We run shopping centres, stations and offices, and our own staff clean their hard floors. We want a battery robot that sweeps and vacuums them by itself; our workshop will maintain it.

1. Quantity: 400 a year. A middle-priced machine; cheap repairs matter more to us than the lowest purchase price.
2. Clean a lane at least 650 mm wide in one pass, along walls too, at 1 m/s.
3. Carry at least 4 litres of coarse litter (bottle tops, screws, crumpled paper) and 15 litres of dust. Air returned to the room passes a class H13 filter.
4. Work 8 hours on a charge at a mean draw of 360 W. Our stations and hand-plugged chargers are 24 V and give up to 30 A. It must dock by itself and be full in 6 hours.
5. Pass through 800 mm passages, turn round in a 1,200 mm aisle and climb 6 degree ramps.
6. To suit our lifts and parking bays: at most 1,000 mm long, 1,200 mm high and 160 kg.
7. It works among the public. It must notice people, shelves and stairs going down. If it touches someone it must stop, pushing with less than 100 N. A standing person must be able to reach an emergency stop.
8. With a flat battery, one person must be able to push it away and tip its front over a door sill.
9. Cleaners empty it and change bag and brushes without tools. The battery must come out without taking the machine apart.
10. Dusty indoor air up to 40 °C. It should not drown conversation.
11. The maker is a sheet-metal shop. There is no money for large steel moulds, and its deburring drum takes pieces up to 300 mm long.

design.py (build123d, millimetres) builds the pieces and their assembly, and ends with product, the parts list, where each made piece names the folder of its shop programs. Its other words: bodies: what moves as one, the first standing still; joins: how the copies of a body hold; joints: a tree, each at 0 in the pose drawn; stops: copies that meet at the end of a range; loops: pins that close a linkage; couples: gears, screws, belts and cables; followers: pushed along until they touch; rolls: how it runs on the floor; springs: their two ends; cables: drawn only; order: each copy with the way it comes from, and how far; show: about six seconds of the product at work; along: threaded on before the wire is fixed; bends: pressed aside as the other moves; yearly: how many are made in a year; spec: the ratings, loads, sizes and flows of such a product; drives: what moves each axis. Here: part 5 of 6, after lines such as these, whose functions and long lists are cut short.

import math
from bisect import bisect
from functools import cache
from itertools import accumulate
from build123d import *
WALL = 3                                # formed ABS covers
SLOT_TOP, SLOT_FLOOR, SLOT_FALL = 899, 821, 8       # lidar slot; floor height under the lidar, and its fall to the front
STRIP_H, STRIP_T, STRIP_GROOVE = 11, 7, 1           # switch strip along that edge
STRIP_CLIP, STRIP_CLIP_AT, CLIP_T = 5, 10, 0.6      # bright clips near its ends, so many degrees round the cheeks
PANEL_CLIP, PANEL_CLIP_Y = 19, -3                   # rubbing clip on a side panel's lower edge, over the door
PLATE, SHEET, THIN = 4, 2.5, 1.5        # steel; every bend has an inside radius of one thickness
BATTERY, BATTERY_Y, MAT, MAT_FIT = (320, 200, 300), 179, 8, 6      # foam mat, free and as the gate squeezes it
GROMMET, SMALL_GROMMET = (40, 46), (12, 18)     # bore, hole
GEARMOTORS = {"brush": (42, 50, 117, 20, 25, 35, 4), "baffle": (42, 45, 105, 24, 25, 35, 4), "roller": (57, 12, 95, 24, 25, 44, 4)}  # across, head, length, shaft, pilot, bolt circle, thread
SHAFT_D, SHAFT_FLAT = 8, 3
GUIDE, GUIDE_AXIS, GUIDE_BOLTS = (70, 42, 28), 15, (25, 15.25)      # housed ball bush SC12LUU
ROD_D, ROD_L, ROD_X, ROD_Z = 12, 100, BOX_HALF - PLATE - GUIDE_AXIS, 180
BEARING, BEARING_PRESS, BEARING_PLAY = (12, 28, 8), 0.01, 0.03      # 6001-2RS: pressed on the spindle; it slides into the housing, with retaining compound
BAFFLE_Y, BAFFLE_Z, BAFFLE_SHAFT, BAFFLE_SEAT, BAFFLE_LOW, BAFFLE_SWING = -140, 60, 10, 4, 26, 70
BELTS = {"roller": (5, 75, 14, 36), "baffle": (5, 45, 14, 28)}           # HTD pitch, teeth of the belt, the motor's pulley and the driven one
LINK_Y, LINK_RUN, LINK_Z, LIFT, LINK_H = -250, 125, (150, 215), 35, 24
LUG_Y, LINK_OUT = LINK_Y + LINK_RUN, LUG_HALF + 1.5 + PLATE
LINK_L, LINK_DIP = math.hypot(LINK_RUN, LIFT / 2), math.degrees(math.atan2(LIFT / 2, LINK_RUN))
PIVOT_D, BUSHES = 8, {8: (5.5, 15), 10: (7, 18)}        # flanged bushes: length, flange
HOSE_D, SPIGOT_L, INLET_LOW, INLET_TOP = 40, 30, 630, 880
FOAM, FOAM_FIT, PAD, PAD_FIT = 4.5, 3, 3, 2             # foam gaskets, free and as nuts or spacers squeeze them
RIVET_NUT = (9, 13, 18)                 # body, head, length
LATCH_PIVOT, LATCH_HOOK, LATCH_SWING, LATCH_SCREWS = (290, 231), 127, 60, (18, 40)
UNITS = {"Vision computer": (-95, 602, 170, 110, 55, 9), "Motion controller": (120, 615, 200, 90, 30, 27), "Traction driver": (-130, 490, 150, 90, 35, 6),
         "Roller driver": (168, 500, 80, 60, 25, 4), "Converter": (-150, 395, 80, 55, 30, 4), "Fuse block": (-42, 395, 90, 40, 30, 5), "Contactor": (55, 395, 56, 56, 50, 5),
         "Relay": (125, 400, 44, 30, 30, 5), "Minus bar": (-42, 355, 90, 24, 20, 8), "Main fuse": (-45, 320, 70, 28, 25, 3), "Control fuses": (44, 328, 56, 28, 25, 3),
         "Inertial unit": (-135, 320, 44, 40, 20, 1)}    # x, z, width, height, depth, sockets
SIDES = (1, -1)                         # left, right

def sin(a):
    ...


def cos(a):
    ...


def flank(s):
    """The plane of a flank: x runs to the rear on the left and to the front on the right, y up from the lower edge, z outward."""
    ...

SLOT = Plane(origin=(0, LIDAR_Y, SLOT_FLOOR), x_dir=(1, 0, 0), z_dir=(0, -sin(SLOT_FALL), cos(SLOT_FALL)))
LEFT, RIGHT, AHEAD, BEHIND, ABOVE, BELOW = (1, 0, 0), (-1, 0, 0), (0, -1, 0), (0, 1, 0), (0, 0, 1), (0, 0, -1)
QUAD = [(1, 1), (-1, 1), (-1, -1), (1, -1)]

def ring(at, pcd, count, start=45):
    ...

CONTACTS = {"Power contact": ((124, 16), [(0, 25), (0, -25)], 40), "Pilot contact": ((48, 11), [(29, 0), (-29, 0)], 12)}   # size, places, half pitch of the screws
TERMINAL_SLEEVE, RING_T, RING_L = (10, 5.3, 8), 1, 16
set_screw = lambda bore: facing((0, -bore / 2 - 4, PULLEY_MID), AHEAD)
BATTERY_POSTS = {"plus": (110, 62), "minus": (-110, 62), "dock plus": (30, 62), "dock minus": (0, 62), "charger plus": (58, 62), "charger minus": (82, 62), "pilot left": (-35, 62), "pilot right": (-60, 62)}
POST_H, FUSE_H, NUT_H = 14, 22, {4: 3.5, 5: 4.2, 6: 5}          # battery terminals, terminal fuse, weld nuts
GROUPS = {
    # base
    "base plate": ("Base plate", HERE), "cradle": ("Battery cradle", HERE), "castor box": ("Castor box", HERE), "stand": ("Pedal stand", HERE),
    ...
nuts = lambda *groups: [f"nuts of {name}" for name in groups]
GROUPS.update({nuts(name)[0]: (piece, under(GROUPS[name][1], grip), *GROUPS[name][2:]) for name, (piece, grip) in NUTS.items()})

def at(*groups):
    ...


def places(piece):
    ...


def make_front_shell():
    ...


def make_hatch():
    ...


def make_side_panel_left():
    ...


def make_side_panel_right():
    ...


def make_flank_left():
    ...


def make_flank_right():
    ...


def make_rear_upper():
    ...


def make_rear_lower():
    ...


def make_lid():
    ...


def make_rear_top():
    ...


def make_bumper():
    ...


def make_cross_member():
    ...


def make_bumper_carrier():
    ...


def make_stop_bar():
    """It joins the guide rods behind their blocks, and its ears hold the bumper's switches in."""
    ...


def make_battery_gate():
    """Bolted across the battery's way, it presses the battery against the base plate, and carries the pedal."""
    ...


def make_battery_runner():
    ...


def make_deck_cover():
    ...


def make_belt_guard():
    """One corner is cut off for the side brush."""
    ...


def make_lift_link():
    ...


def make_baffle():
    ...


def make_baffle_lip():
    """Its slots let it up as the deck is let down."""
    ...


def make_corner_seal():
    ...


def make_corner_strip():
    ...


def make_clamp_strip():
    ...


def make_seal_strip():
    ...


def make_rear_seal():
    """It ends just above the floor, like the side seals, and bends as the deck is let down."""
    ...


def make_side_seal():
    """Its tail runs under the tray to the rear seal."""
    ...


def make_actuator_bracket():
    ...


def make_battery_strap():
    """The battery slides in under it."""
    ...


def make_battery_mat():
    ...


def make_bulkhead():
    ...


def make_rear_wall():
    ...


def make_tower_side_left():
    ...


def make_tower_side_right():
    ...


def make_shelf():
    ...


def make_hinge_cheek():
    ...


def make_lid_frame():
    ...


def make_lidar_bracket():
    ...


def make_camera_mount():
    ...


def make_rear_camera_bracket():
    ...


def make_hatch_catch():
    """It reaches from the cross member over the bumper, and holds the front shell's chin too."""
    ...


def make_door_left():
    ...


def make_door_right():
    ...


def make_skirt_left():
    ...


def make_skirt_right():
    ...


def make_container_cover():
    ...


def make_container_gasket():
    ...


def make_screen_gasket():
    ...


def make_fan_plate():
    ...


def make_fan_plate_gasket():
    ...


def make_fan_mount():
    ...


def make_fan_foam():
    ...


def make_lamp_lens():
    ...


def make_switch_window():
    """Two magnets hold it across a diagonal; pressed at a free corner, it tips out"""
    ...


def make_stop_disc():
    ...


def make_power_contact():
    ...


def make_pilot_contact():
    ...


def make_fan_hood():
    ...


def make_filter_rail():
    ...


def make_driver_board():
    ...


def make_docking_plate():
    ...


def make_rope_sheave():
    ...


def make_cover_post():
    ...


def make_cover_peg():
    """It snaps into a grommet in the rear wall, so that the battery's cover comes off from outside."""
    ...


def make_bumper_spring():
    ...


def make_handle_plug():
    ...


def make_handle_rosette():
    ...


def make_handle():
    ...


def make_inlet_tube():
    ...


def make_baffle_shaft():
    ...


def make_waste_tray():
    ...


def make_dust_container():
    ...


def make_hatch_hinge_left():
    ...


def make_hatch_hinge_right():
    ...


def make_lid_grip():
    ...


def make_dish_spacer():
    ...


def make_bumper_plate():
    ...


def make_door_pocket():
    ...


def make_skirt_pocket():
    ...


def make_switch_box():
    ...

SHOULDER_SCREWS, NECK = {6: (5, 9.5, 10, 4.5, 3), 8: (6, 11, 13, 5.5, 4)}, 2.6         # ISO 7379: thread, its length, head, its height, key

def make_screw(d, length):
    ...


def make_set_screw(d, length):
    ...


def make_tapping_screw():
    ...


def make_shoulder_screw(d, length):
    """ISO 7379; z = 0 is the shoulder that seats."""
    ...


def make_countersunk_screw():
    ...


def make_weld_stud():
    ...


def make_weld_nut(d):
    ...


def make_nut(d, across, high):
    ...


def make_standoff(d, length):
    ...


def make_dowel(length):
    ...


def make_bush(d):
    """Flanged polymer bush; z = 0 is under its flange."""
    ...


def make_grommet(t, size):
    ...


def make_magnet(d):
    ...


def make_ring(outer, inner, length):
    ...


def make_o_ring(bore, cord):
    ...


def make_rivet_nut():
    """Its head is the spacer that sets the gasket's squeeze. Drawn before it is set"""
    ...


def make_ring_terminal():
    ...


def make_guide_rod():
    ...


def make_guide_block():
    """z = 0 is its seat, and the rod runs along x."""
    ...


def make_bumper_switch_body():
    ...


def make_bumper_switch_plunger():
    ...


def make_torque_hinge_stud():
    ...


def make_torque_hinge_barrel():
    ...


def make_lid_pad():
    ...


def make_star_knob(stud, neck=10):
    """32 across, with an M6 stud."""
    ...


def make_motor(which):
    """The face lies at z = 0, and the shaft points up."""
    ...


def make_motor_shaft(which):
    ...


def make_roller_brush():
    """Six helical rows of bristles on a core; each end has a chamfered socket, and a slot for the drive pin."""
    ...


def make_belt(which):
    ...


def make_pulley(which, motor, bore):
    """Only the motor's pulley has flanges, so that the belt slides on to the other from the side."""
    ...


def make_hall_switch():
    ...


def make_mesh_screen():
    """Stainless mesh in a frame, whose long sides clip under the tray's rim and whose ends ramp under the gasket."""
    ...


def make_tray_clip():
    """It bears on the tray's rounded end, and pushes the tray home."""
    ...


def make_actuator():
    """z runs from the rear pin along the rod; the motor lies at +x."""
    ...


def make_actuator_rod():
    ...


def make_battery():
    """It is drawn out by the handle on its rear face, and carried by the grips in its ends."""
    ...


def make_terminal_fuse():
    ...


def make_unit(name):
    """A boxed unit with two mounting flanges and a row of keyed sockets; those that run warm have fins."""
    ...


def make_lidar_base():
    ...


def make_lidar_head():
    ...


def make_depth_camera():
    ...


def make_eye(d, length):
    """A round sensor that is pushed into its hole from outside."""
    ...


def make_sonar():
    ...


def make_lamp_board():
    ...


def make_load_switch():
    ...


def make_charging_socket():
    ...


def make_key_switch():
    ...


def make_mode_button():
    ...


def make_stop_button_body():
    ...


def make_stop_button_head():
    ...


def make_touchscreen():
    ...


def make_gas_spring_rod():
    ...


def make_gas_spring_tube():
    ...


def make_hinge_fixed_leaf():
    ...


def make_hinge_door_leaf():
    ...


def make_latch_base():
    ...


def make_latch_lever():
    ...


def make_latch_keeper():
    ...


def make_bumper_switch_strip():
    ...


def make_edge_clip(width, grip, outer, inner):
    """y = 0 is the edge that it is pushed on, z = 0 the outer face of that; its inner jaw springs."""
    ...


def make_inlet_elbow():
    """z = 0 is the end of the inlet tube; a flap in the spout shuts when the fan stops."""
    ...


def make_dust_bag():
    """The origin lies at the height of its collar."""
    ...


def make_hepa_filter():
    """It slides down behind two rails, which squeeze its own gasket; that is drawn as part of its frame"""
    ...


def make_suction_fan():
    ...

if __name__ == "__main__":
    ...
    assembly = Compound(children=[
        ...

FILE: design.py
        *[p * make_dowel(36) for p in places("Dowel 5x36")],  # Dowel 5x36
        *[p * make_roller_brush() for p in places("Roller brush")],  # Roller brush
        *[p * make_deck_cover() for p in places("Deck cover")],  # Deck cover
        *[p * make_dowel(10) for p in places("Dowel 5x10")],  # Dowel 5x10
        *[p * make_star_knob(16) for p in places("Deck knob")],  # Deck knob
        *[p * make_motor("roller") for p in places("Roller motor")],  # Roller motor
        *[p * make_motor_shaft("roller") for p in places("Roller motor shaft")],  # Roller motor shaft
        *[p * make_pulley("roller", True, SHAFT_D) for p in places("Pulley 5M 14")],  # Pulley 5M 14
        *[p * make_pulley("roller", False, BEARING[0]) for p in places("Pulley 5M 36")],  # Pulley 5M 36
        *[p * make_belt("roller") for p in places("Roller belt")],  # Roller belt
        *[p * make_bush(BAFFLE_SHAFT) for p in places("Bush 10")],  # Bush 10
        *[p * make_baffle_shaft() for p in places("Baffle shaft")],  # Baffle shaft
        *[p * make_baffle() for p in places("Baffle")],  # Baffle
        *[p * make_baffle_lip() for p in places("Baffle lip")],  # Baffle lip
        *[p * make_clamp_strip() for p in places("Clamp strip")],  # Clamp strip
        *[p * make_motor("baffle") for p in places("Baffle motor")],  # Baffle motor
        *[p * make_motor_shaft("baffle") for p in places("Baffle motor shaft")],  # Baffle motor shaft
        *[p * make_pulley("baffle", False, BAFFLE_SHAFT) for p in places("Pulley 5M 28")],  # Pulley 5M 28
        *[p * make_belt("baffle") for p in places("Baffle belt")],  # Baffle belt
        *[p * make_set_screw(4, 5) for p in places("Set screw M4x5")],  # Set screw M4x5
        *[p * make_dowel(12) for p in places("Dowel 5x12")],  # Dowel 5x12
        *[p * make_belt_guard() for p in places("Belt guard")],  # Belt guard
        *[p * make_standoff(4, 22) for p in places("Standoff M4x22")],  # Standoff M4x22
        *[p * make_hall_switch() for p in places("Hall switch")],  # Hall switch
        *[p * make_rear_seal() for p in places("Rear seal")],  # Rear seal
        *[p * make_seal_strip() for p in places("Seal strip")],  # Seal strip
        *[p * make_weld_stud() for p in places("Weld stud")],  # Weld stud
        *[p * make_nut(4, 7, 5) for p in places("Lock nut M4")],  # Lock nut M4
        *[p * make_side_seal() for p in places("Side seal")],  # Side seal
        *[p * make_corner_seal() for p in places("Corner seal")],  # Corner seal
        *[p * make_corner_strip() for p in places("Corner strip")],  # Corner strip
        *[p * make_ring(9, 4.3, 0.8) for p in places("Washer M4")],  # Washer M4
        *[p * make_screen_gasket() for p in places("Screen gasket")],  # Screen gasket
        *[p * make_waste_tray() for p in places("Waste tray")],  # Waste tray
        *[p * make_mesh_screen() for p in places("Mesh screen")],  # Mesh screen
        *[p * make_ring(10, 3.2, 1) for p in places("Rubber washer")],  # Rubber washer
        *[p * make_ring(10, 4, 3) for p in places("Ring magnet")],  # Ring magnet
        *[p * make_countersunk_screw() for p in places("Countersunk screw M3x12")],  # Countersunk screw M3x12
        *[p * make_magnet(8) for p in places("Magnet 8x3")],  # Magnet 8x3
        *[p * make_tray_clip() for p in places("Tray clip")],  # Tray clip
        *[p * make_screw(3, 6) for p in places("Screw M3x6")],  # Screw M3x6
        *[p * make_lift_link() for p in places("Lift link")],  # Lift link
        *[p * make_bush(PIVOT_D) for p in places("Bush 8")],  # Bush 8
        *[p * make_shoulder_screw(8, 20) for p in places("Shoulder screw 8x20")],  # Shoulder screw 8x20
        *[p * make_actuator_bracket() for p in places("Actuator bracket")],  # Actuator bracket
        *[p * make_actuator() for p in places("Actuator")],  # Actuator
        *[p * make_actuator_rod() for p in places("Actuator rod")],  # Actuator rod
        *[p * make_screw(6, 35) for p in places("Screw M6x35")],  # Screw M6x35
        *[p * make_rope_sheave() for p in places("Rope sheave")],  # Rope sheave
        *[p * make_shoulder_screw(8, 16) for p in places("Shoulder screw 8x16")],  # Shoulder screw 8x16
        *[p * make_dowel(20) for p in places("Dowel 5x20")],  # Dowel 5x20
        *[p * make_battery_runner() for p in places("Battery runner")],  # Battery runner
        *[p * make_battery_gate() for p in places("Battery gate")],  # Battery gate
        *[p * make_battery_mat() for p in places("Battery mat")],  # Battery mat
        *[p * make_battery() for p in places("Battery")],  # Battery
        *[p * make_battery_strap() for p in places("Battery strap")],  # Battery strap
        *[p * make_terminal_fuse() for p in places("Terminal fuse")],  # Terminal fuse
        *[p * make_bulkhead() for p in places("Bulkhead")],  # Bulkhead
        *[p * make_rear_wall() for p in places("Rear wall")],  # Rear wall
        *[p * make_shelf() for p in places("Shelf")],  # Shelf
        *[p * make_tower_side_left() for p in places("Tower side left")],  # Tower side left
        *[p * make_tower_side_right() for p in places("Tower side right")],  # Tower side right
        *[p * make_hinge_cheek() for p in places("Hinge cheek")],  # Hinge cheek
        *[p * make_inlet_tube() for p in places("Inlet tube")],  # Inlet tube
        *[p * make_cross_member() for p in places("Cross member")],  # Cross member
        *[p * make_screw(6, 12) for p in places("Screw M6x12")],  # Screw M6x12
        *[p * make_grommet(SHEET, SMALL_GROMMET) for p in places("Sonar lead grommet")],  # Sonar lead grommet
        *[p * make_dust_container() for p in places("Dust container")],  # Dust container
        *[p * make_o_ring(HOSE_D, 3) for p in places("Inlet O-ring")],  # Inlet O-ring
        *[p * make_ring(11, 6.7, 1) for p in places("Bonded seal")],  # Bonded seal
        *[p * make_rivet_nut() for p in places("Rivet nut M6")],  # Rivet nut M6
        *[p * make_inlet_elbow() for p in places("Inlet elbow")],  # Inlet elbow
        *[p * make_container_gasket() for p in places("Container gasket")],  # Container gasket
        *[p * make_container_cover() for p in places("Container cover")],  # Container cover
        *[p * make_star_knob(16) for p in places("Cover knob")],  # Cover knob
        *[p * make_dust_bag() for p in places("Dust bag")],  # Dust bag
        *[p * make_hepa_filter() for p in places("HEPA filter")],  # HEPA filter
        *[p * make_filter_rail() for p in places("Filter rail")],  # Filter rail
        *[p * make_screw(4, 20) for p in places("Screw M4x20")],  # Screw M4x20
        *[p * make_fan_plate_gasket() for p in places("Fan plate gasket")],  # Fan plate gasket
        *[p * make_ring(8, 4.3, PAD_FIT) for p in places("Spacer 4x2")],  # Spacer 4x2
        *[p * make_fan_plate() for p in places("Fan plate")],  # Fan plate
        *[p * make_fan_mount() for p in places("Fan mount")],  # Fan mount
        *[p * make_suction_fan() for p in places("Suction fan")],  # Suction fan
        *[p * make_fan_hood() for p in places("Fan hood")],  # Fan hood
        *[p * make_fan_foam() for p in places("Fan foam")],  # Fan foam
        *[p * make_unit("Vision computer") for p in places("Vision computer")],  # Vision computer
        *[p * make_unit("Motion controller") for p in places("Motion controller")],  # Motion controller
        *[p * make_unit("Traction driver") for p in places("Traction driver")],  # Traction driver
        *[p * make_unit("Roller driver") for p in places("Roller driver")],  # Roller driver
        *[p * make_unit("Converter") for p in places("Converter")],  # Converter
        *[p * make_unit("Fuse block") for p in places("Fuse block")],  # Fuse block
        *[p * make_unit("Contactor") for p in places("Contactor")],  # Contactor
        *[p * make_unit("Relay") for p in places("Relay")],  # Relay
        *[p * make_unit("Minus bar") for p in places("Minus bar")],  # Minus bar
        *[p * make_unit("Main fuse") for p in places("Main fuse")],  # Main fuse
        *[p * make_unit("Control fuses") for p in places("Control fuses")],  # Control fuses
        *[p * make_unit("Inertial unit") for p in places("Inertial unit")],  # Inertial unit
        *[p * make_driver_board() for p in places("Driver board")],  # Driver board
        *[p * make_standoff(3, 10) for p in places("Standoff M3x10")],  # Standoff M3x10
        *[p * make_lidar_bracket() for p in places("Lidar bracket")],  # Lidar bracket
        *[p * make_camera_mount() for p in places("Camera mount")],  # Camera mount
        *[p * make_screw(4, 12) for p in places("Screw M4x12")],  # Screw M4x12
        *[p * make_depth_camera() for p in places("Depth camera")],  # Depth camera
        *[p * make_eye(11, 16) for p in places("Colour camera")],  # Colour camera
        *[p * make_rear_camera_bracket() for p in places("Rear camera bracket")],  # Rear camera bracket
        *[p * make_screw(5, 10) for p in places("Screw M5x10")],  # Screw M5x10
        *[p * make_lidar_base() for p in places("Lidar base")],  # Lidar base
        *[p * make_lidar_head() for p in places("Lidar head")],  # Lidar head
        *[p * make_screw(5, 16) for p in places("Screw M5x16")],  # Screw M5x16
        *[p * make_switch_box() for p in places("Switch box")],  # Switch box
        *[p * make_load_switch() for p in places("Load switch")],  # Load switch
        *[p * make_screw(4, 30) for p in places("Screw M4x30")],  # Screw M4x30
        *[p * make_charging_socket() for p in places("Charging socket")],  # Charging socket
        *[p * make_nut(22, 27, 4) for p in places("Panel nut")],  # Panel nut
        *[p * make_switch_window() for p in places("Switch window")],  # Switch window
        *[p * make_bumper() for p in places("Bumper")],  # Bumper
        *[p * make_bumper_switch_strip() for p in places("Bumper switch strip")],  # Bumper switch strip
        *[p * make_edge_clip(STRIP_CLIP, STRIP_T, STRIP_H, STRIP_H) for p in places("Strip clip")],  # Strip clip
        *[p * make_edge_clip(PANEL_CLIP, WALL, 2, 10) for p in places("Panel clip")],  # Panel clip
        *[p * make_screw(5, 12) for p in places("Screw M5x12")],  # Screw M5x12
        *[p * make_sonar() for p in places("Bumper sonar")],  # Bumper sonar
        *[p * make_bumper_plate() for p in places("Bumper plate")],  # Bumper plate
        *[p * make_bumper_carrier() for p in places("Bumper carrier")],  # Bumper carrier
        *[p * make_guide_rod() for p in places("Guide rod")],  # Guide rod
        *[p * make_stop_bar() for p in places("Stop bar")],  # Stop bar
        *[p * make_bumper_spring() for p in places("Bumper spring")],  # Bumper spring
        *[p * make_guide_block() for p in places("Guide block")],  # Guide block
        *[p * make_bumper_switch_body() for p in places("Bumper switch body")],  # Bumper switch body
        *[p * make_bumper_switch_plunger() for p in places("Bumper switch plunger")],  # Bumper switch plunger
        *[p * make_screw(3, 20) for p in places("Screw M3x20")],  # Screw M3x20
        *[p * make_hatch_catch() for p in places("Hatch catch")],  # Hatch catch
        *[p * make_ring(10, 5.3, 3) for p in places("Spacer 5x3")],  # Spacer 5x3
        *[p * make_skirt_left() for p in places("Skirt left")],  # Skirt left
        *[p * make_skirt_right() for p in places("Skirt right")],  # Skirt right
        *[p * make_skirt_pocket() for p in places("Skirt pocket")],  # Skirt pocket
        *[p * make_door_left() for p in places("Door left")],  # Door left
        *[p * make_door_right() for p in places("Door right")],  # Door right
        *[p * make_door_pocket() for p in places("Door pocket")],  # Door pocket
        *[p * make_hinge_fixed_leaf() for p in places("Hinge fixed leaf")],  # Hinge fixed leaf
        *[p * make_hinge_door_leaf() for p in places("Hinge door leaf")],  # Hinge door leaf
        *[p * make_latch_base() for p in places("Latch base")],  # Latch base
        *[p * make_latch_lever() for p in places("Latch lever")],  # Latch lever
        *[p * make_latch_keeper() for p in places("Latch keeper")],  # Latch keeper
        *[p * make_tapping_screw() for p in places("Tapping screw")],  # Tapping screw
        *[p * make_front_shell() for p in places("Front shell")],  # Front shell
        *[p * make_eye(12, 16) for p in places("Range sensor")],  # Range sensor
        *[p * make_lid_pad() for p in places("Lid pad")],  # Lid pad
        *[p * make_hatch() for p in places("Front hatch")],  # Front hatch
        *[p * make_hatch_hinge_left() for p in places("Hatch hinge left")],  # Hatch hinge left
        *[p * make_hatch_hinge_right() for p in places("Hatch hinge right")],  # Hatch hinge right
        *[p * make_magnet(15) for p in places("Magnet 15x3")],  # Magnet 15x3
        *[p * make_torque_hinge_stud() for p in places("Torque hinge stud")],  # Torque hinge stud
        *[p * make_torque_hinge_barrel() for p in places("Torque hinge barrel")],  # Torque hinge barrel
        *[p * make_ring(12, 6.4, 1.6) for p in places("Washer M6")],  # Washer M6
        *[p * make_side_panel_left() for p in places("Side panel left")],  # Side panel left
        *[p * make_side_panel_right() for p in places("Side panel right")],  # Side panel right
        *[p * make_flank_left() for p in places("Flank left")],  # Flank left
        *[p * make_flank_right() for p in places("Flank right")],  # Flank right
        *[p * make_standoff(5, 30) for p in places("Standoff M5x30")],  # Standoff M5x30
        *[p * make_screw(5, 10) for p in places("Cover screw")],  # Cover screw
        *[p * make_dish_spacer() for p in places("Dish spacer")],  # Dish spacer
        *[p * make_screw(5, 35) for p in places("Cover screw M5x35")],  # Cover screw M5x35
        *[p * make_eye(16, 18) for p in places("Side camera")],  # Side camera
        *[p * make_sonar() for p in places("Flank sonar")],  # Flank sonar
        *[p * make_lamp_board() for p in places("Lamp board")],  # Lamp board
        *[p * make_lamp_lens() for p in places("Lamp lens")],  # Lamp lens
        *[p * make_rear_upper() for p in places("Upper rear panel")],  # Upper rear panel
        *[p * make_rear_lower() for p in places("Lower rear panel")],  # Lower rear panel
        *[p * make_cover_post() for p in places("Cover post")],  # Cover post
        *[p * make_cover_peg() for p in places("Cover peg")],  # Cover peg
        *[p * make_standoff(5, 25) for p in places("Standoff M5x25")],  # Standoff M5x25
        *[p * make_docking_plate() for p in places("Docking plate")],  # Docking plate
        *[p * make_screw(5, 20) for p in places("Cover screw M5x20")],  # Cover screw M5x20
        *[p * make_power_contact() for p in places("Power contact")],  # Power contact
        *[p * make_pilot_contact() for p in places("Pilot contact")],  # Pilot contact
        *[p * make_ring(*TERMINAL_SLEEVE) for p in places("Copper sleeve")],  # Copper sleeve
        *[p * make_ring_terminal() for p in places("Ring terminal")],  # Ring terminal
        *[p * make_handle() for p in places("Handle")],  # Handle
        *[p * make_handle_plug() for p in places("Handle plug")],  # Handle plug
        *[p * make_handle_rosette() for p in places("Handle rosette")],  # Handle rosette
        *[p * make_ring(24, 8.4, 2) for p in places("Large washer")],  # Large washer
        *[p * make_rear_top() for p in places("Rear top")],  # Rear top
        *[p * make_standoff(5, 12) for p in places("Standoff M5x12")],  # Standoff M5x12
        *[p * make_lid() for p in places("Lid")],  # Lid
        *[p * make_lid_frame() for p in places("Lid frame")],  # Lid frame
        *[p * make_lid_grip() for p in places("Lid grip")],  # Lid grip
        *[p * make_touchscreen() for p in places("Touchscreen")],  # Touchscreen
        *[p * make_stop_disc() for p in places("Stop disc")],  # Stop disc
        *[p * make_stop_button_body() for p in places("Stop button body")],  # Stop button body
        *[p * make_stop_button_head() for p in places("Stop button head")],  # Stop button head
        *[p * make_key_switch() for p in places("Key switch")],  # Key switch
        *[p * make_mode_button() for p in places("Mode button")],  # Mode button
        *[p * make_gas_spring_rod() for p in places("Gas spring rod")],  # Gas spring rod
        *[p * make_gas_spring_tube() for p in places("Gas spring tube")],  # Gas spring tube
        *[p * make_ring(12, 6.4, 10) for p in places("Sleeve 6x10")],  # Sleeve 6x10
        *[p * make_shoulder_screw(6, 20) for p in places("Shoulder screw 6x20")],  # Shoulder screw 6x20
        *[p * make_ring(12, 6.4, 6) for p in places("Sleeve 6x6")],  # Sleeve 6x6
        *[p * make_shoulder_screw(6, 12) for p in places("Shoulder screw 6x12")],  # Shoulder screw 6x12
        *[p * make_weld_nut(6) for p in places("Weld nut M6")],  # Weld nut M6
        *[p * make_weld_nut(5) for p in places("Weld nut M5")],  # Weld nut M5
        *[p * make_weld_nut(4) for p in places("Weld nut M4")],  # Weld nut M4
        *[p * make_nut(5, 8, 4.7) for p in places("Nut M5")],  # Nut M5
        *[p * make_nut(5, 8, 6.2) for p in places("Lock nut M5")],  # Lock nut M5
        *[p * make_nut(3, 5.5, 4) for p in places("Lock nut M3")],  # Lock nut M3
    ])


# ================================================================ product
def named_copies():
    count, names = {}, {}
    for name, (piece, spots, *_) in GROUPS.items():
        first = count.get(piece, 0)
        count[piece] = first + len(spots)
        names[name] = [f"{piece}-{k + 1}" for k in range(first, count[piece])]
    return names


NAMES = named_copies()
of = lambda *groups: [copy for name in groups for copy in NAMES[name]]
one = lambda name, k=0: NAMES[name][k]
xyz = lambda v: [round(c, 4) for c in (v.position if isinstance(v, Location) else v)]
axis = lambda place: xyz(Plane(place).z_dir)
against = lambda way: [-c for c in way]

def bodies():
    found = {"frame": of("base plate")}
    for name, (_, spots, *body) in GROUPS.items():
        for copy, carrier in zip(NAMES[name], body and (body * len(spots) if isinstance(body[0], str) else body[0])):
            found.setdefault(carrier, []).append(copy)
    return found


def made(material, finish, *names):
    return {name: {"folder": name.lower().replace(" ", "_"), "material": material, "finish": finish} for name in names}


def bought(name, material, finish, grams, *threads, **more):
    return {"bought": name, "material": material, "finish": finish, "grams": grams, **({"threads": list(threads)} if threads else {}), **more}


PITCH = {3: 0.5, 4: 0.7, 5: 0.8, 6: 1, 8: 1.25, 22: 1}


def thread(d, z0, z1, at=Location(), male=False):
    return {"male": male, "d": d, "pitch": PITCH[d], "from": xyz(at * Pos(0, 0, z0)), "to": xyz(at * Pos(0, 0, z1))}


def motor(which, name, grams):
    pcd, size = GEARMOTORS[which][5:]
    return {f"{which.title()} motor": bought(name, "aluminium A380", "dark grey paint", grams, *(thread(size, 0, -8, p) for p in ring(Location(), pcd, 4))),
            f"{which.title()} motor shaft": bought(name, "steel C45", "steel", 20)}


def pulley(name, bore, grams, over_screw=0.5):
    return bought(f"timing pulley HTD {name}, for a 9 mm belt, without hub, bore {bore}", "aluminium 6061-T6", "aluminium", grams, thread(4, over_screw, -4, set_screw(bore)))


SILVER, GREY, BLACK, DARK = "#c4c6c8 paint", "#4a4b4d paint", "#232426 paint", "#1b1b1c plastic"
STEEL, ALUMINIUM, ZINC = "mild steel S235", "aluminium 6061-T6", "zinc steel"
MADE = {
    **made("ABS", SILVER, "Front shell", "Front hatch", "Side panel left", "Side panel right", "Upper rear panel"),
    **made("ABS", GREY, "Lid", "Rear top", "Flank left", "Flank right", "Lower rear panel", "Bumper", "Bumper plate"),
    **made(STEEL, BLACK, "Base plate", "Battery cradle", "Castor box", "Pedal stand", "Door post", "Bulkhead", "Rear wall", "Shelf", "Tower side left", "Tower side right", "Hinge cheek", "Inlet tube",
           "Deck side left", "Deck side right", "Roller hood", "Tray tunnel", "Lift bracket", "Hose spigot", "Handle", "Handle plug", "Camera mount",
           "Baffle", "Cross member", "Brush hanger", "Battery gate", "Bumper carrier", "Filter rail"),
    **made(STEEL, "#333436 paint", "Door left", "Door right", "Skirt left", "Skirt right"),
    **made(STEEL, ZINC, "Pedal", "Brush bracket left", "Brush bracket right", "Deck cover", "Baffle shaft", "Clamp strip", "Seal strip", "Corner strip", "Lift link", "Actuator bracket", "Battery strap", "Belt guard",
           "Stop bar", "Fan plate", "Fan hood", "Lidar bracket", "Rear camera bracket", "Hatch catch", "Lid frame", "Drive spindle", "Idler spindle"),
    **made(ALUMINIUM, "aluminium", "Axle block", "Bearing housing", "Brush hub"),
    **made("copper", "nickel", "Power contact", "Pilot contact"),
    **made("acetal (POM)", DARK, "Rope sheave", "Docking plate"),
    **made("spring steel", "steel", "Bumper spring"),
    **made("ABS", DARK, "Cover post", "Cover peg", "Battery runner", "Container cover"), **made("ABS", "#e4e4e4 plastic", "Handle rosette"), **made("ABS", "#e9cf2c plastic", "Stop disc"),
    **made("acrylic", "#f1f1f1 plastic", "Lamp lens"), **made("acrylic", "smoked clear", "Switch window"),
    **made("rubber", "black rubber", "Baffle lip", "Rear seal", "Side seal", "Corner seal"), **made("foam", "dark grey foam", "Battery mat", "Fan mount", "Fan plate gasket", "Container gasket", "Fan foam", "Screen gasket"),
    **made("HDPE", "#3d3f42 plastic", "Waste tray", "Dust container"),
    **made("ABS", DARK, "Door pocket", "Skirt pocket", "Switch box"), **made("PA12", DARK, "Hatch hinge left", "Hatch hinge right", "Dish spacer"), **made("PA12", GREY, "Lid grip"),
    **made("FR4", "#1d6b38 plastic", "Driver board"),
}
KINDS = {group[0] for group in GROUPS.values()}
STANDARDS = {"Screw M": "ISO7380 M", "Set screw M": "ISO4026 M", "Nut M": "ISO4032 M", "Lock nut M": "ISO10511 M", "Dowel ": "ISO2338 ", "Magnet ": "MAGNET ",
             "Countersunk screw M": "ISO10642 M", "Washer M": "ISO7089 M"}
sizes = lambda start: [(name, *map(int, name[len(start):].split("x"))) for name in sorted(KINDS) if name.startswith(start)]
HUB_MOTOR = "brushless hub motor 24 V 200 W, 200 mm, with encoder, power-off brake with hand release, and non-marking tyre"
CASTOR, ACTUATOR = "twin-wheel swivel castor 75 mm, 100 kg", "linear actuator 24 V 500 N, stroke 45, self-locking screw with end switches"
LIDAR, STOP_BUTTON, GAS_SPRING = "3D lidar, 32 beams, 12 V 10 W", "emergency stop button 22 mm, latching, two normally closed contacts", "gas spring with eyes 6/15, stroke 60, length 185, 100 N"
DOOR_HINGE, LATCH, SEALED_BEARING = "steel butt hinge 120 mm", "flush draw latch, over centre", "sealed ball bearing 6001-2RS, C3"
TIP_CASTOR, RELEASE_LEVER = "fixed castor 80 x 30, polyurethane, 100 kg", "latching brake release lever for two Bowden cables, with interlock switch"
MICROSWITCH, TORQUE_HINGE = "sealed microswitch, V3 size, pin plunger, gold contacts, 12 V 0.1 A", "torque hinge insert 12 x 20, 1 N m, M6 stud"
BARREL = thread(22, 0, -20, male=True)
BOUGHT = {
    **{name: {"bought": standard + name[len(start):]} for name in sorted(KINDS) for start, standard in STANDARDS.items() if name.startswith(start)},
    "Cover screw": {"bought": "ISO7380 M5x10", "finish": "blackened steel"}, **{name: {"bought": f"ISO7380 M5x{length}", "finish": "blackened steel"} for name, length in sizes("Cover screw M5x")},
    "Tapping screw": {"bought": "TAPPING 3.5x9.5"}, "Inlet O-ring": {"bought": "ORING 40x3"}, "Hub O-ring": {"bought": "ORING 19x2"}, "Lid pad": {"bought": "FOOT 10x2"},
    "Bearing outer ring": bought(SEALED_BEARING, "bearing steel 100Cr6", "steel", 15), "Bearing inner ring": bought(SEALED_BEARING, "bearing steel 100Cr6", "steel", 6),
    **{name: bought(f"shoulder screw {d} x {length}, M{size}, ISO 7379, 12.9", "alloy steel 12.9", "blackened steel", d * (length + 18) // 20, thread(size, -NECK, -tail, male=True))
       for name, d, length in sizes("Shoulder screw ") for size, tail, *_ in [SHOULDER_SCREWS[d]]},
    **{name: bought(f"square weld nut DIN 928, M{d}", STEEL, BLACK, d - 3, thread(d, 0, NUT_H[d])) for name, d in sizes("Weld nut M")},
    "Weld stud": bought("weld stud with a flange, M4 x 10", STEEL, BLACK, 1, thread(4, 1.5, 10, male=True)),
    "Large washer": bought("large washer ISO7093 M8, 24 x 2", STEEL, ZINC, 6), "Bonded seal": bought("bonded seal M6, 6.7 x 11 x 1, nitrile", STEEL, ZINC, 0.4),
    "Wave washer 8x14": bought("wave spring washer 8 x 14 x 0.15, for 8 mm shaft, 25 N", "spring steel", "steel", 0.2, flexible=True), "Bearing spacer": bought("spacer sleeve 16 x 12.2 x 12", STEEL, "steel", 8),
    "Rivet nut M6": bought("closed blind rivet nut M6 with a spacer head, for 7 mm", STEEL, ZINC, 7, thread(6, FOAM_FIT, 3 - RIVET_NUT[2])),
    "Copper sleeve": bought("spacer sleeve 10 x 5.3 x 8, tinned copper", "copper", "tin", 4), "Ring terminal": bought("ring terminal M5, 6 mm2, tinned copper", "copper", "tin", 2),
    "Inlet elbow": bought("push-on suction elbow 40 mm, with a non-return flap", "PP", DARK, 45),
    "Ring magnet": bought("ring magnet 10 x 4 x 3, magnetised along, neodymium", "neodymium", "nickel", 1.5), "Rubber washer": bought("rubber washer 10 x 3.2 x 1, nitrile", "rubber", "black rubber", 0.1),
    "Hose cuff": bought("cuff of the suction hose, 40 mm bore", "rubber", "#55585c rubber", 20), "Hose clip": bought("worm-drive hose clip 32 to 50, 9 wide", "stainless steel 304", "stainless steel", 18),
    **{name: bought(f"hexagon standoff M{d} x {length}, male and female", "brass C360", "nickel", 1 + d * length // 14, thread(d, 0, -min(2 * d, 8), male=True), thread(d, length, length - min(length - 2, 2 * d)))
       for name, d, length in sizes("Standoff M")},
    **{name: bought(f"spacer sleeve 12 x 6.4 x {length}", "PA6", DARK, 1) for name, length in sizes("Sleeve 6x")},
    "Spacer 4x2": bought("spacer sleeve 8 x 4.3 x 2", ALUMINIUM, "aluminium", 0.2),
    "Spacer 5x3": bought("spacer sleeve 10 x 5.3 x 3", "PA6", DARK, 0.2), "Circlip": bought("circlip DIN 471, 12 x 1", "spring steel", "blackened steel", 0.5, flexible=True),
    "Bush 8": bought("flanged polymer plain bush 8 x 10 x 5.5, flange 15", "acetal (POM)", DARK, 0.4), "Bush 10": bought("flanged polymer plain bush 10 x 12 x 7, flange 18", "acetal (POM)", DARK, 0.5),
    **{f"{name} grommet": bought(f"rubber grommet {bore} x {hole}, for {t} mm plate", "rubber", "black rubber", hole // 8)
       for name, (bore, hole), t in (("Large", GROMMET, PLATE), ("Sonar lead", SMALL_GROMMET, SHEET))},
    "Wheel lead grommet": bought("push-in rubber grommet 12 x 18, with one flange", "rubber", "black rubber", 2),
    "Brush knob": bought("flat star knob 32, M6x12 stud with a nylon locking patch", "PA6", DARK, 11, thread(6, 0, -12, male=True)),
    "Deck knob": bought("star knob 32, M6x16 stud with a nylon locking patch, DIN 6336", "PA6", DARK, 15, thread(6, 0, -16, male=True)),
    "Cover knob": bought("star knob 32, M6x16 stud, DIN 6336", "PA6", DARK, 15, thread(6, 0, -16, male=True)),
    "Rope eye": bought("eye bolt M6, 75 kg", STEEL, ZINC, 45, thread(6, 0, -13, male=True)), "Eye screw": bought("swivel eye screw M6 x 40, threaded to the eye, with a hexagon socket in its end", STEEL, ZINC, 16, thread(6, 0, -40, male=True)),
    "Panel nut": bought("panel nut M22 x 1", "brass C360", "nickel", 8, thread(22, 0, 4)),
    "Hub motor stator": bought(HUB_MOTOR, STEEL, "steel", 3600), "Hub motor rotor": bought(HUB_MOTOR, "aluminium A380", BLACK, 2200), "Tyre": bought(HUB_MOTOR, "TPU", "#3b3b3c rubber", 650),
    "Castor plate": bought(CASTOR, STEEL, ZINC, 330), "Castor fork": bought(CASTOR, STEEL, BLACK, 340), "Castor wheels": bought(CASTOR, "TPU", "#2a2a2b rubber", 260),
    "Anti-tip bracket": bought(TIP_CASTOR, STEEL, BLACK, 250), "Anti-tip wheel": bought(TIP_CASTOR, "TPU", "#2a2a2b rubber", 130),
    "Brake release base": bought(RELEASE_LEVER, "aluminium A380", BLACK, 130), "Brake release lever": bought(RELEASE_LEVER, "PA6-GF30", "#c2261c plastic", 60),
    "Guide rod": bought("hardened shaft 12 h6 x 100, both ends tapped M6", "hardened shaft steel", "steel", 80, thread(6, 0, 18), thread(6, ROD_L, ROD_L - 18)),
    "Guide block": bought("linear ball bush unit SC12LUU, 42 x 70 x 28", ALUMINIUM, "aluminium", 205, *(thread(5, 0, 12, Pos(u * GUIDE_BOLTS[0], v * GUIDE_BOLTS[1], 0)) for u, v in QUAD)),
    "Bumper switch body": bought(MICROSWITCH, "PBT-GF30", DARK, 6), "Bumper switch plunger": bought(MICROSWITCH, "acetal (POM)", "#c2261c plastic", 0.1),
    "Torque hinge stud": bought(TORQUE_HINGE, "steel C45", "steel", 8, thread(6, -SHEET, -13, male=True)), "Torque hinge barrel": bought(TORQUE_HINGE, "zinc", "zinc", 12),
    "Earthing strap": bought("conductive rubber earthing strap 42 x 2", "rubber", "black rubber", 14),
    **motor("brush", "planetary gear motor 42 mm, 24 V 40 W, 110 rpm, 2.7 N m, sealed shaft", 720), **motor("baffle", "planetary gear motor 42 mm, 24 V 10 W, 60 rpm, 1.5 N m, with encoder", 520),
    **motor("roller", "brushless motor 57 mm, 24 V 150 W, 2600 rpm, with Hall sensors", 1100),
    "Side brush": bought("side brush 250 mm, nylon bristles", "PA6", "#161616 plastic", 210), "Roller brush": bought("roller brush 104 x 460, nylon bristles on a PP core", "PP", "#202021 plastic", 900),
    "Pulley 5M 14": pulley("5M, 14 teeth", SHAFT_D, 11), "Pulley 5M 36": pulley("5M, 36 teeth", BEARING[0], 80, 18), "Pulley 5M 28": pulley("5M, 28 teeth", BAFFLE_SHAFT, 48, 12.5),
    "Roller belt": bought("timing belt HTD 375-5M-9", "rubber CR", "black rubber", 14), "Baffle belt": bought("timing belt HTD 225-5M-9", "rubber CR", "black rubber", 8),
    "Hall switch": bought("Hall switch M8, 12 V, normally open", "brass C360", "nickel", 15, {**thread(8, 0, -PLATE, male=True), "pitch": 1}),
    "Mesh screen": bought("stainless mesh screen 300 x 44 in a clip-in frame", "PP", "stainless steel", 60), "Tray clip": bought("leaf spring clip 28 x 0.8", "stainless spring steel 301", "stainless steel", 11, flexible=True),
    "Actuator": bought(ACTUATOR, "aluminium 6063-T6", "aluminium", 750), "Actuator rod": bought(ACTUATOR, "aluminium 6063-T6", "aluminium", 110),
    "Battery": bought("lithium iron phosphate battery 24 V 120 Ah, steel case with handles, with BMS protection, thermistor and fused charge inputs", STEEL, "#26303f paint", 26000, thread(8, 0, -12, Pos(*BATTERY_POSTS["plus"], BATTERY[2] + POST_H))),
    "Terminal fuse": bought("battery terminal fuse 80 A, M8", "PA6", "#c2261c plastic", 45, thread(8, 0, -10, male=True)),
    "Dust bag": bought("nonwoven dust bag 18 L with a push-on collar", "felt", "#eeeeea fabric", 90), "HEPA filter": bought("HEPA filter H13, 240 x 140 x 30, with gasket", "PP", "#f2f2f0 plastic", 180),
    "Suction fan": bought("brushless suction fan 24 V 350 W, 25 kPa, with its driver", "PA6-GF30", DARK, 620),
    "Vision computer": bought("vision computer 32 TOPS, 12 V 40 W, with radio", ALUMINIUM, BLACK, 1500), "Motion controller": bought("motion and safety controller 12 V 5 W, CAN", ALUMINIUM, "aluminium", 600),
    "Traction driver": bought("two-channel brushless servo driver 24 V 2 x 30 A, CAN, with brake outputs and a safe torque off input", ALUMINIUM, BLACK, 650), "Roller driver": bought("brushless driver 24 V 15 A", ALUMINIUM, BLACK, 180),
    "Converter": bought("DC converter 24 V to 12 V 10 A, fused", ALUMINIUM, "aluminium", 260), "Fuse block": bought("four-way fuse block 100 A, with fuses of 50, 20, 20 and 10 A", "PA6", "#8b8f94 plastic", 180),
    "Minus bar": bought("covered busbar 100 A, eight terminals", "PA6", DARK, 120),
    "Contactor": bought("DC contactor 24 V 100 A, with mirror contact and precharge", "PA6", DARK, 380), "Relay": bought("five-pin relay 24 V 30 A in its socket", "PA6", DARK, 60),
    "Main fuse": bought("fuse 60 A in a holder", "PA6", DARK, 90), "Control fuses": bought("two-way fuse block, with fuses of 10 and 3 A", "PA6", "#8b8f94 plastic", 60),
    "Inertial unit": bought("inertial unit, six axes, 5 V", ALUMINIUM, "#b32a22 paint", 60),
    "Depth camera": bought("stereo depth camera 5 V 3.5 W, USB", ALUMINIUM, "#101012 paint", 75, *(thread(3, 0, 5, Pos(u * 22.5, 0, 0)) for u in SIDES)),
    "Colour camera": bought("colour camera 5 V 1 W, USB", "PC", "#101012 plastic", 15), "Side camera": bought("wide-angle camera 16 mm, 5 V 1 W", "PC", "#101012 plastic", 12),
    "Cliff sensor": bought("infrared cliff sensor 12 mm, 5 V, 20 to 300 mm", "PC", "#101012 plastic", 6),
    "Range sensor": bought("ultrasonic range sensor 12 mm, 5 V", "ABS", "#101012 plastic", 8), "Bumper sonar": bought("ultrasonic sensor pair 5 V, black", "ABS", "#101012 plastic", 20),
    "Flank sonar": bought("ultrasonic sensor pair 5 V, white", "ABS", "#e6e6e6 plastic", 20), "Lamp board": bought("RGB signal lamp module 24 V 2 W", "PC", "#f1f1f1 plastic", 30),
    "Lidar base": bought(LIDAR, ALUMINIUM, "aluminium", 380, *(thread(5, 0, -15, SLOT.location.inverse() * p * Pos(0, 0, -WALL - SHEET)) for p in at("lidar screws"))), "Lidar head": bought(LIDAR, "PC", "#16414f plastic", 520),
    "Load switch": bought("battery load switch 48 V 275 A", "PC", "#c2261c plastic", 240), "Charging socket": bought("charging socket 24 V 30 A, M22", "PA6", "#3a3c40 plastic", 50, BARREL),
    "Key switch": bought("key switch 22 mm, 24 V 2 A", "stainless steel 304", "stainless steel", 45, BARREL), "Mode button": bought("lit push button 22 mm, 24 V 2 A", "stainless steel 304", "stainless steel", 35, BARREL),
    "Stop button body": bought(STOP_BUTTON, "PA6", "#e6e6e6 plastic", 45, BARREL), "Stop button head": bought(STOP_BUTTON, "PA6", "#c8191e plastic", 10),
    "Touchscreen": bought("touchscreen 10.1 inch, 12 V 6 W", "glass", "#0b0b0d plastic", 900), "Bumper switch strip": bought("rubber safety edge 11 x 7, 12 V, normally closed", "rubber EPDM", "black rubber", 110),
    "Strip clip": bought("spring edge clip 5 wide, for 7 mm", "stainless spring steel 301", "stainless steel", 0.7, flexible=True),
    "Panel clip": bought("spring edge clip 19 wide, for 3 mm", "stainless spring steel 301", "stainless steel", 1.4, flexible=True),
    "Gas spring rod": bought(GAS_SPRING, "steel C45", "chrome", 30), "Gas spring tube": bought(GAS_SPRING, STEEL, BLACK, 60),
    "Hinge fixed leaf": bought(DOOR_HINGE, STEEL, BLACK, 70), "Hinge door leaf": bought(DOOR_HINGE, STEEL, BLACK, 55),
    "Latch base": bought(LATCH, "stainless steel 304", BLACK, 40, *(thread(4, 0, SHEET, Pos(-x, 0, 0)) for x in LATCH_SCREWS)), "Latch lever": bought(LATCH, "stainless steel 304", BLACK, 60), "Latch keeper": bought("catch plate for a draw latch", "stainless steel 304", BLACK, 12),
}


def join(kind, group, *hosts):
    """Joins each copy of a group to its host; a single host takes them all."""
    hosts = of(*hosts)
    return [[copy, hosts[k * len(hosts) // len(NAMES[group])], kind] for k, copy in enumerate(NAMES[group])]


def hinge(name, on, place, way, *span, moves=None, **more):
    return {"name": name, "type": "hinge", "on": on, "moves": moves or name, "at": xyz(place), "axis": xyz(way), **({"range": list(span)} if span else {}), **more}


def slide(name, on, place, way, *span, **more):
    return {**hinge(name, on, place, way, *span, **more), "type": "slide"}


def put(copies, way, travel=60):
    return {"put": of(copies) if isinstance(copies, str) else copies, "from": xyz(way), "travel": travel}


def along(group, travel=25, sign=1, *partners):
    """Each copy comes down its own z; partners are the other parts of a bought unit."""
    ways = {}
    for k, place in enumerate(at(group)):
        ways.setdefault(k if partners else tuple(axis(place)), (place, []))[1].extend(one(name, k) for name in (group, *partners))
    return [put(copies, Plane(place).z_dir * sign, travel) for place, copies in ways.values()]


def screwed(*groups, travel=22):
    return [step for group in groups for step in along(group, travel)]


def nutted(*groups):
    return screwed(*nuts(*groups), travel=12)


def first(group, k=0):
    return {"put": [one(group, k)]}


def unit(name, steps, way=None, travel=60, path=None):
    """Built aside, then put in."""
    return [{"group": name, "steps": steps}, {"put": [f"@{name}"], "path": path} if path else put([f"@{name}"], way, travel)]


def bearing_unit(end, way):
    seats = [of(f"{end} races")[k::2] + of(f"{end} rings")[k::2] for k in (0, 1)]
    return [first(f"{end} housing"), *unit(f"{end} shaft", [first(f"{end} spindle"), put(seats[0], way, 50), put(f"{end} spacer", way, 50)], against(way), 70),
            put(seats[1], way, 25), {"put": of(f"{end} clip"), "in_place": "opened"}]


def link_steps(k):
    bushes = zip(of("link bushes")[2 * k:], at("link bushes")[2 * k:2 * k + 2])
    return [first("links", k), *(put([copy], axis(place), 10) for copy, place in bushes)]


def belt_steps(which, pulleys, shaft):
    """Two screws hold the motor in its slots; the two others lock it once the belt is taut."""
    screws, k = of(f"{which} motor screws"), 2 * list(BELTS).index(which)
    return [put(of(f"{which} motor", shaft), LEFT, 36), put(screws[::2], RIGHT, 22),
            *(step for n, name in enumerate(pulleys, k) for step in (put(name, RIGHT, 30), put([one("pulley screws", n)], axis(at("pulley screws")[n]), 32))),
            {"put": of(f"{which} belt"), "in_place": "wound"}, put(screws[1::2], RIGHT, 30)]


DECK_STEPS = [
    first("hood"), *screwed("corner studs"), put("tunnel", BEHIND, 90), put("deck left", LEFT, 20), put("deck right", RIGHT, 20), put("lift bracket", ABOVE), put("spigot", ABOVE), put("seal studs", BEHIND, 15),
    *along(*nuts("deck eyes"), 12, -1), *nutted("cover knob"), *screwed("deck eyes"), *along("cover pins", 12), *along("baffle stops", 14, -1), {"put": of("screen gasket"), "path": [[0, 0, -10], [480, 0, 0]]},
    *unit("lower link", link_steps(0), AHEAD), *unit("upper link", link_steps(1), AHEAD), *screwed("deck pivots"), *nutted("deck pivots"),
    put([one("cuffs")], ABOVE, 40), put([one("hose clips")], ABOVE, 40),
    put("seal", BEHIND, 20), put("seal strip", BEHIND, 20), *screwed("seal nuts", "corner seals", "corner strips", "corner nuts"),
    *along("baffle bushes", 10), put("baffle shaft", RIGHT, 520),
    *unit("flap", [first("baffle"), put("lip", BEHIND, 10), put("lip strip", BEHIND, 10), *screwed("lip screws"), put("baffle magnet", AHEAD, 10)], path=[[0, -8, 0], [0, 0, -70]]), *screwed("baffle screws"),
    *unit("drive end", [*bearing_unit("drive", RIGHT), put("drive pin", ABOVE, 40)], RIGHT, 60), *screwed("drive housing screws"),
    put([one("side seals", 1)], RIGHT, 20), *(put(of(name)[2:], RIGHT, 20) for name in ("side seal washers", "side seal screws")),
    *belt_steps("roller", ("small pulley", "large pulley"), "roller shaft"), *belt_steps("baffle", ("motor pulley", "baffle pulley"), "baffle motor shaft"),
    *screwed("guard posts"), put("guard", RIGHT, 40), *screwed("guard screws", "halls"), put("tray clip", LEFT, 20), *screwed("clip screws"), put("roller", LEFT, 480),
    *unit("idler end", [*bearing_unit("idler", LEFT), put("deck cover", RIGHT, 60), *screwed("idler housing screws"),
                        put([one("side seals")], LEFT, 20), *(put(of(name)[:2], LEFT, 20) for name in ("side seal washers", "side seal screws"))], LEFT, 60), *screwed("cover knob"),
    *unit("tray", [first("tray"), *screwed("magnet screw", "magnet washer", "tray magnet"), *nutted("magnet screw"), put("mesh", ABOVE, 20)], LEFT, 480)]


def brush_steps(k, name):
    up_axis = axis(at("hubs")[k])
    return [first(f"{name} bracket"), put([one("brush motors", k), one("brush shafts", k)], up_axis, 30), put(of("brush motor screws")[4 * k:4 * k + 4], against(up_axis), 12),
            put([one("hubs", k)], against(up_axis), 25), put([one("hub set screws", k)], axis(at("hub set screws")[k]), 25), put([one("hub pins", k)], against(up_axis), 12),
            {"put": [one("hub rings", k)], "in_place": "opened"}]


def door_steps(k, name):
    way = (SIDES[k], 0, 0)
    return [first(f"{name} door"), put([one("door pockets", k)], against(way), 30), put([one("keepers", k)], way, 25), put(of("keeper screws")[2 * k:2 * k + 2], way, 25),
            put([one("fixed leaves", k), one("door leaves", k)], against(way), 20)]


def skirt_steps(k, name):
    way = (SIDES[k], 0, 0)
    return [first(f"{name} skirt"), put([one("skirt pockets", k)], against(way), 30), put([one("latch bases", k), one("latch levers", k)], way, 25),
            put(of("latch screws")[2 * k:2 * k + 2], against(way), 16)]


def side_steps(k, name):
    inward = against(axis(flank(SIDES[k]).location))
    return [first(f"tower {name}"), put([*of(*nuts("side posts"))[4 * k:4 * k + 4], one(*nuts("dish screws"), k), *of(*nuts("box screws"))[4 * k:]], inward, 12)]


def rail_unit(k, name):
    """From its place inside the container to the middle, and out at the top."""
    return unit(f"{name} rail", [first("rails", k), put([copy for copy, (u, _) in zip(of(*nuts("rail screws")), QUAD) if u == -SIDES[k]], AHEAD, 12)], path=[[0, -40, 0], [-40 * SIDES[k], 0, 0], [0, 0, 300]])


def panel_steps(k, name):
    out = axis(flank(SIDES[k]).location)
    return [first(f"{name} panel"), put([one("lamps", k)], against(out), 15), put([one("lenses", k)], out, 10), put([one("flank sonars", k)], against(out), 15), put([one("side cameras", k)], axis(at("side cameras")[k]), 25),
            put([one("panel clips", k)], -flank(SIDES[k]).y_dir, 15)]


BED_NUTS = ("front bolts", "cross bolts", "rear bolts", "strap screws")
BACK_NUTS = ("rear posts", "top posts", "rear bracket screws", "gate bolts")
EACH = list(enumerate(("left", "right")))
LEFTWARD, RIGHTWARD = (axis(flank(s).location) for s in SIDES)
ORDER = [
    first("base plate"), put("cradle", BELOW), put("castor box", BELOW), put("door posts", BELOW), put("hangers", BELOW),
    *nutted(*BED_NUTS, "castor bolts", "hinge screws", "bracket screws", "tip bolts"), *screwed("lower eye nut"), put("bed grommets", ABOVE, 12), put("wheel grommets", ABOVE, 12),
    put("axle blocks", BELOW), *screwed("axle bolts"), *along("stators", 60, 1, "rotors", "tyres"), *screwed("axle set screws"), put("runners", BEHIND, 250),
    put(of("castor plate", "castor fork", "castor wheels"), BELOW), *screwed("castor bolts"), put("earth strap", BELOW), *screwed("earth screws", "cliff sensors"),
    *along("tip brackets", 60, -1, "tip wheels"), *screwed("tip bolts"), put(of("release base", "release lever"), BELOW), *screwed("release screws"),
    *along("box bushes", 10), put("guides", AHEAD, 110), *screwed("guide screws"), *(put([one("limit switches", k), one("plungers", k)], AHEAD, 110) for k in (0, 1)), *screwed("limit screws"), *nutted("limit screws"),
    *unit("slide", [first("stop bar"), put("rods", AHEAD, 20), *screwed("bar screws")], BEHIND, 105), put("bumper springs", AHEAD, 40),
    *unit("carrier", [first("carrier"), *nutted("bumper screws"), *along(*nuts("visor screws"), 12, -1)], AHEAD), *screwed("carrier screws"),
    *screwed("bed eye", travel=40), *screwed("upper eye nut", travel=30), *unit("deck", DECK_STEPS, BELOW, 240), *screwed("frame pivots", travel=35), *nutted("frame pivots"),
    *(step for k, name in EACH for step in unit(f"{name} brush drive", brush_steps(k, name), BELOW, 60)), *screwed("bracket washers", "bracket screws"), *along("brushes", 25, -1), *screwed("brush knobs"),
    *(step for k, name in EACH for step in unit(f"{name} door", door_steps(k, name), path=[[0, -3, 0], [SIDES[k] * 80, 0, 0]])), *screwed("hinge screws"),
    *(step for k, name in EACH for step in unit(f"{name} skirt", skirt_steps(k, name), (SIDES[k], 0, 0), 80)), *screwed("skirt screws"),
    put("strap", ABOVE), *screwed("strap screws"),
    *unit("tower", [first("bulkhead"), *nutted("brow screws"), *unit("shelf", [first("shelf"), *nutted("bin screws"), put("inlet", ABOVE, 40)], BEHIND),
                    *(step for k, name in EACH for step in unit(f"{name} side", side_steps(k, name), (LEFTWARD, RIGHTWARD)[k])), *unit("rear wall", [first("back"), *nutted(*BACK_NUTS)], BEHIND), put("cheeks", AHEAD, 20),
                    put("cross member", AHEAD), put([one("cuffs", 1)], BELOW, 40), put([one("hose clips", 1)], BELOW, 40),
                    put("grommets", AHEAD, 12), *along("sonar grommets", 12), *along("peg grommets", 12)], ABOVE, 260),
    {"put": of("front bolts", "cross bolts"), "path": [[0, 0, 80], [0, -300, 0]]},
    *({"put": of("rear bolts")[2 * k:2 * k + 2], "path": [[0, 0, 40], [-100 * SIDES[k], 0, 0], [0, 100, 0]]} for k in (0, 1)),
    put("battery", BEHIND, 300), *screwed("battery fuse"),
    *unit("gate", [first("gate"), *unit("stand", [first("stand"), *nutted("pedal pins")], ABOVE), put("mat", AHEAD, 20), put("pedal", ABOVE), *screwed("pedal washers", "pedal springs", "pedal pins")], BEHIND, 80), *screwed("gate bolts"),
    *unit("hoist", [first("actuator bracket"), *along("rope keeper", 10), put("sheave", BEHIND, 20), *screwed("sheave pin", travel=30), *nutted("sheave pin"),
                    put(of("actuator", "actuator rod"), BEHIND), *screwed("actuator bolt", travel=40), *screwed("actuator nut")], ABOVE),
    *screwed("actuator screws"),
    *unit("rear camera", [first("rear bracket"), *along("rear camera", 20), *screwed("rear camera screws")], AHEAD, 60), *screwed("rear bracket screws", travel=100),
    *unit("container", [first("bin"), *screwed("cover nuts"), put("inlet ring", BELOW, 10), *(step for k, name in EACH for step in rail_unit(k, name)),
                        put("fan gasket", BEHIND, 10), put("plate spacers", BEHIND, 10), put("fan plate", BEHIND, 10), *screwed("rail screws"),
                        put("fan mount", BEHIND, 10), put("fan spacers", BEHIND, 10), put("fan", BEHIND, 10), *screwed("fan screws"),
                        *unit("silencer", [first("fan hood"), *along("fan foam", 12)], BEHIND, 110), *screwed("hood screws")], ABOVE, 400), *screwed("bin seals", "bin screws"),
    {"put": of("hepa"), "path": [[0, 0, 133], [0, -40, 0], [0, 0, 200]]}, put("elbow", ABOVE, 100), {"put": of("bag"), "path": [[0, 30, 0], [0, 0, 300]]},
    put("bin gasket", ABOVE, 25), put("bin cover", ABOVE, 25), *screwed("bin knobs"),
    *(put(name, (0, -cos(20), sin(20))) for name in sorted(UNITS, key=lambda name: UNITS[name][1])), *screwed("unit screws", "board posts"), put("board", AHEAD, 20), *screwed("board screws"),
    *unit("lidar bracket", [first("lidar bracket"), *along("hatch pivots", 20, 1, "hatch barrels"), *screwed("hatch washers"), *nutted("hatch pivots"), put("left hinge", LEFT, 25), put("right hinge", RIGHT, 25),
                            *unit("camera", [first("camera mount"), *along("depth camera", 30), *screwed("depth screws")], AHEAD), *screwed("mount screws"), *nutted("mount screws")], AHEAD), *screwed("lidar bracket screws"),
    *unit("bumper", [first("bumper"), put("edge", BELOW, 20), put("strip clips", BELOW, 20), *along("bumper sonars", 15, -1)], AHEAD, 220), put("visor", AHEAD, 20), *screwed("visor screws", "bumper screws"),
    put("catch", ABOVE), *screwed("catch screws"), *along("catch spacer", 10),
    *unit("front", [first("front"), *along("rangers", 20), *along("colour camera", 20), *along("lid pads", 10, -1)], AHEAD, 200), *screwed("brow screws", "chin screw"), *nutted("chin screw"),
    put(of("lidar", "lidar head"), (0, -cos(SLOT_FALL / 2), -sin(SLOT_FALL / 2)), 130), *screwed("lidar screws", travel=200),
    *unit("hatch", [first("hatch"), put("hatch magnet", BEHIND, 10)], AHEAD),
    *screwed("rear posts", "top posts"),
    *unit("lower rear", [first("rear lower"), put("pegs", AHEAD, 20),
                         *unit("dock", [first("dock"), *(put(name, BEHIND, 15) for name in CONTACTS), *screwed("contact screws", "terminal sleeves", "terminal rings", "terminal screws")], AHEAD, 20),
                         *screwed("dock screws"), *nutted("dock screws")], BEHIND), *screwed("rear screws"),
    *unit("upper rear", [first("rear upper"), put("upper posts", AHEAD, 20), put("rosettes", BEHIND, 10)], BEHIND), *screwed("post screws"),
    *unit("handle", [first("handle"), put("handle plugs", AHEAD, 25)], BEHIND, 50), *screwed("handle washers", "handle bolts"),
    *unit("switch box", [first("switch box"), *along("switch", 70), *screwed("switch screws", travel=40), *screwed("switch nuts"), *along("charger", 70), *screwed("charger nut"), *along("box magnets", 10)], LEFTWARD, 80),
    *screwed("box screws", "side posts"),
    *unit("lid", [first("lid"), put("lid frame", BELOW), *along("lid bushes", 10), put("lid grip", (0, 1, -1), 15), *along("screen", 30, -1), put("stop disc", ABOVE, 10), put(of("stop", "stop head"), ABOVE),
                  put(of("key", "mode"), ABOVE, 40), *screwed("lid nuts", travel=45), *screwed("top sleeve"), put(of("strut rod", "strut tube"), LEFT, 20), *screwed("top pin"), *nutted("top pin")], ABOVE, 220),
    *screwed("lid pivots"), *nutted("lid pivots"), put("foot sleeve", BEHIND, 30), *screwed("foot pin", travel=30), *nutted("foot pin"),
    *(step for k, name in EACH for step in unit(f"{name} flank", [first(f"{name} flank"), put([one("dish spacers", k)], against(axis(at("dish screws")[k])), 10)], (LEFTWARD, RIGHTWARD)[k])),
    *(step for k, name in EACH for step in unit(f"{name} panel", panel_steps(k, name), (LEFTWARD, RIGHTWARD)[k])), *screwed("side screws"), *screwed("dish screws", travel=45),
    *unit("window", [first("pane"), *along("pane magnets", 10, -1)], LEFTWARD, 20), put("top", ABOVE), *screwed("top screws")]

LIFT_SWING = round(2 * LINK_DIP, 1)
DECK_PIN = lambda k: (0, LUG_Y, LINK_Z[k] - LIFT / 2)
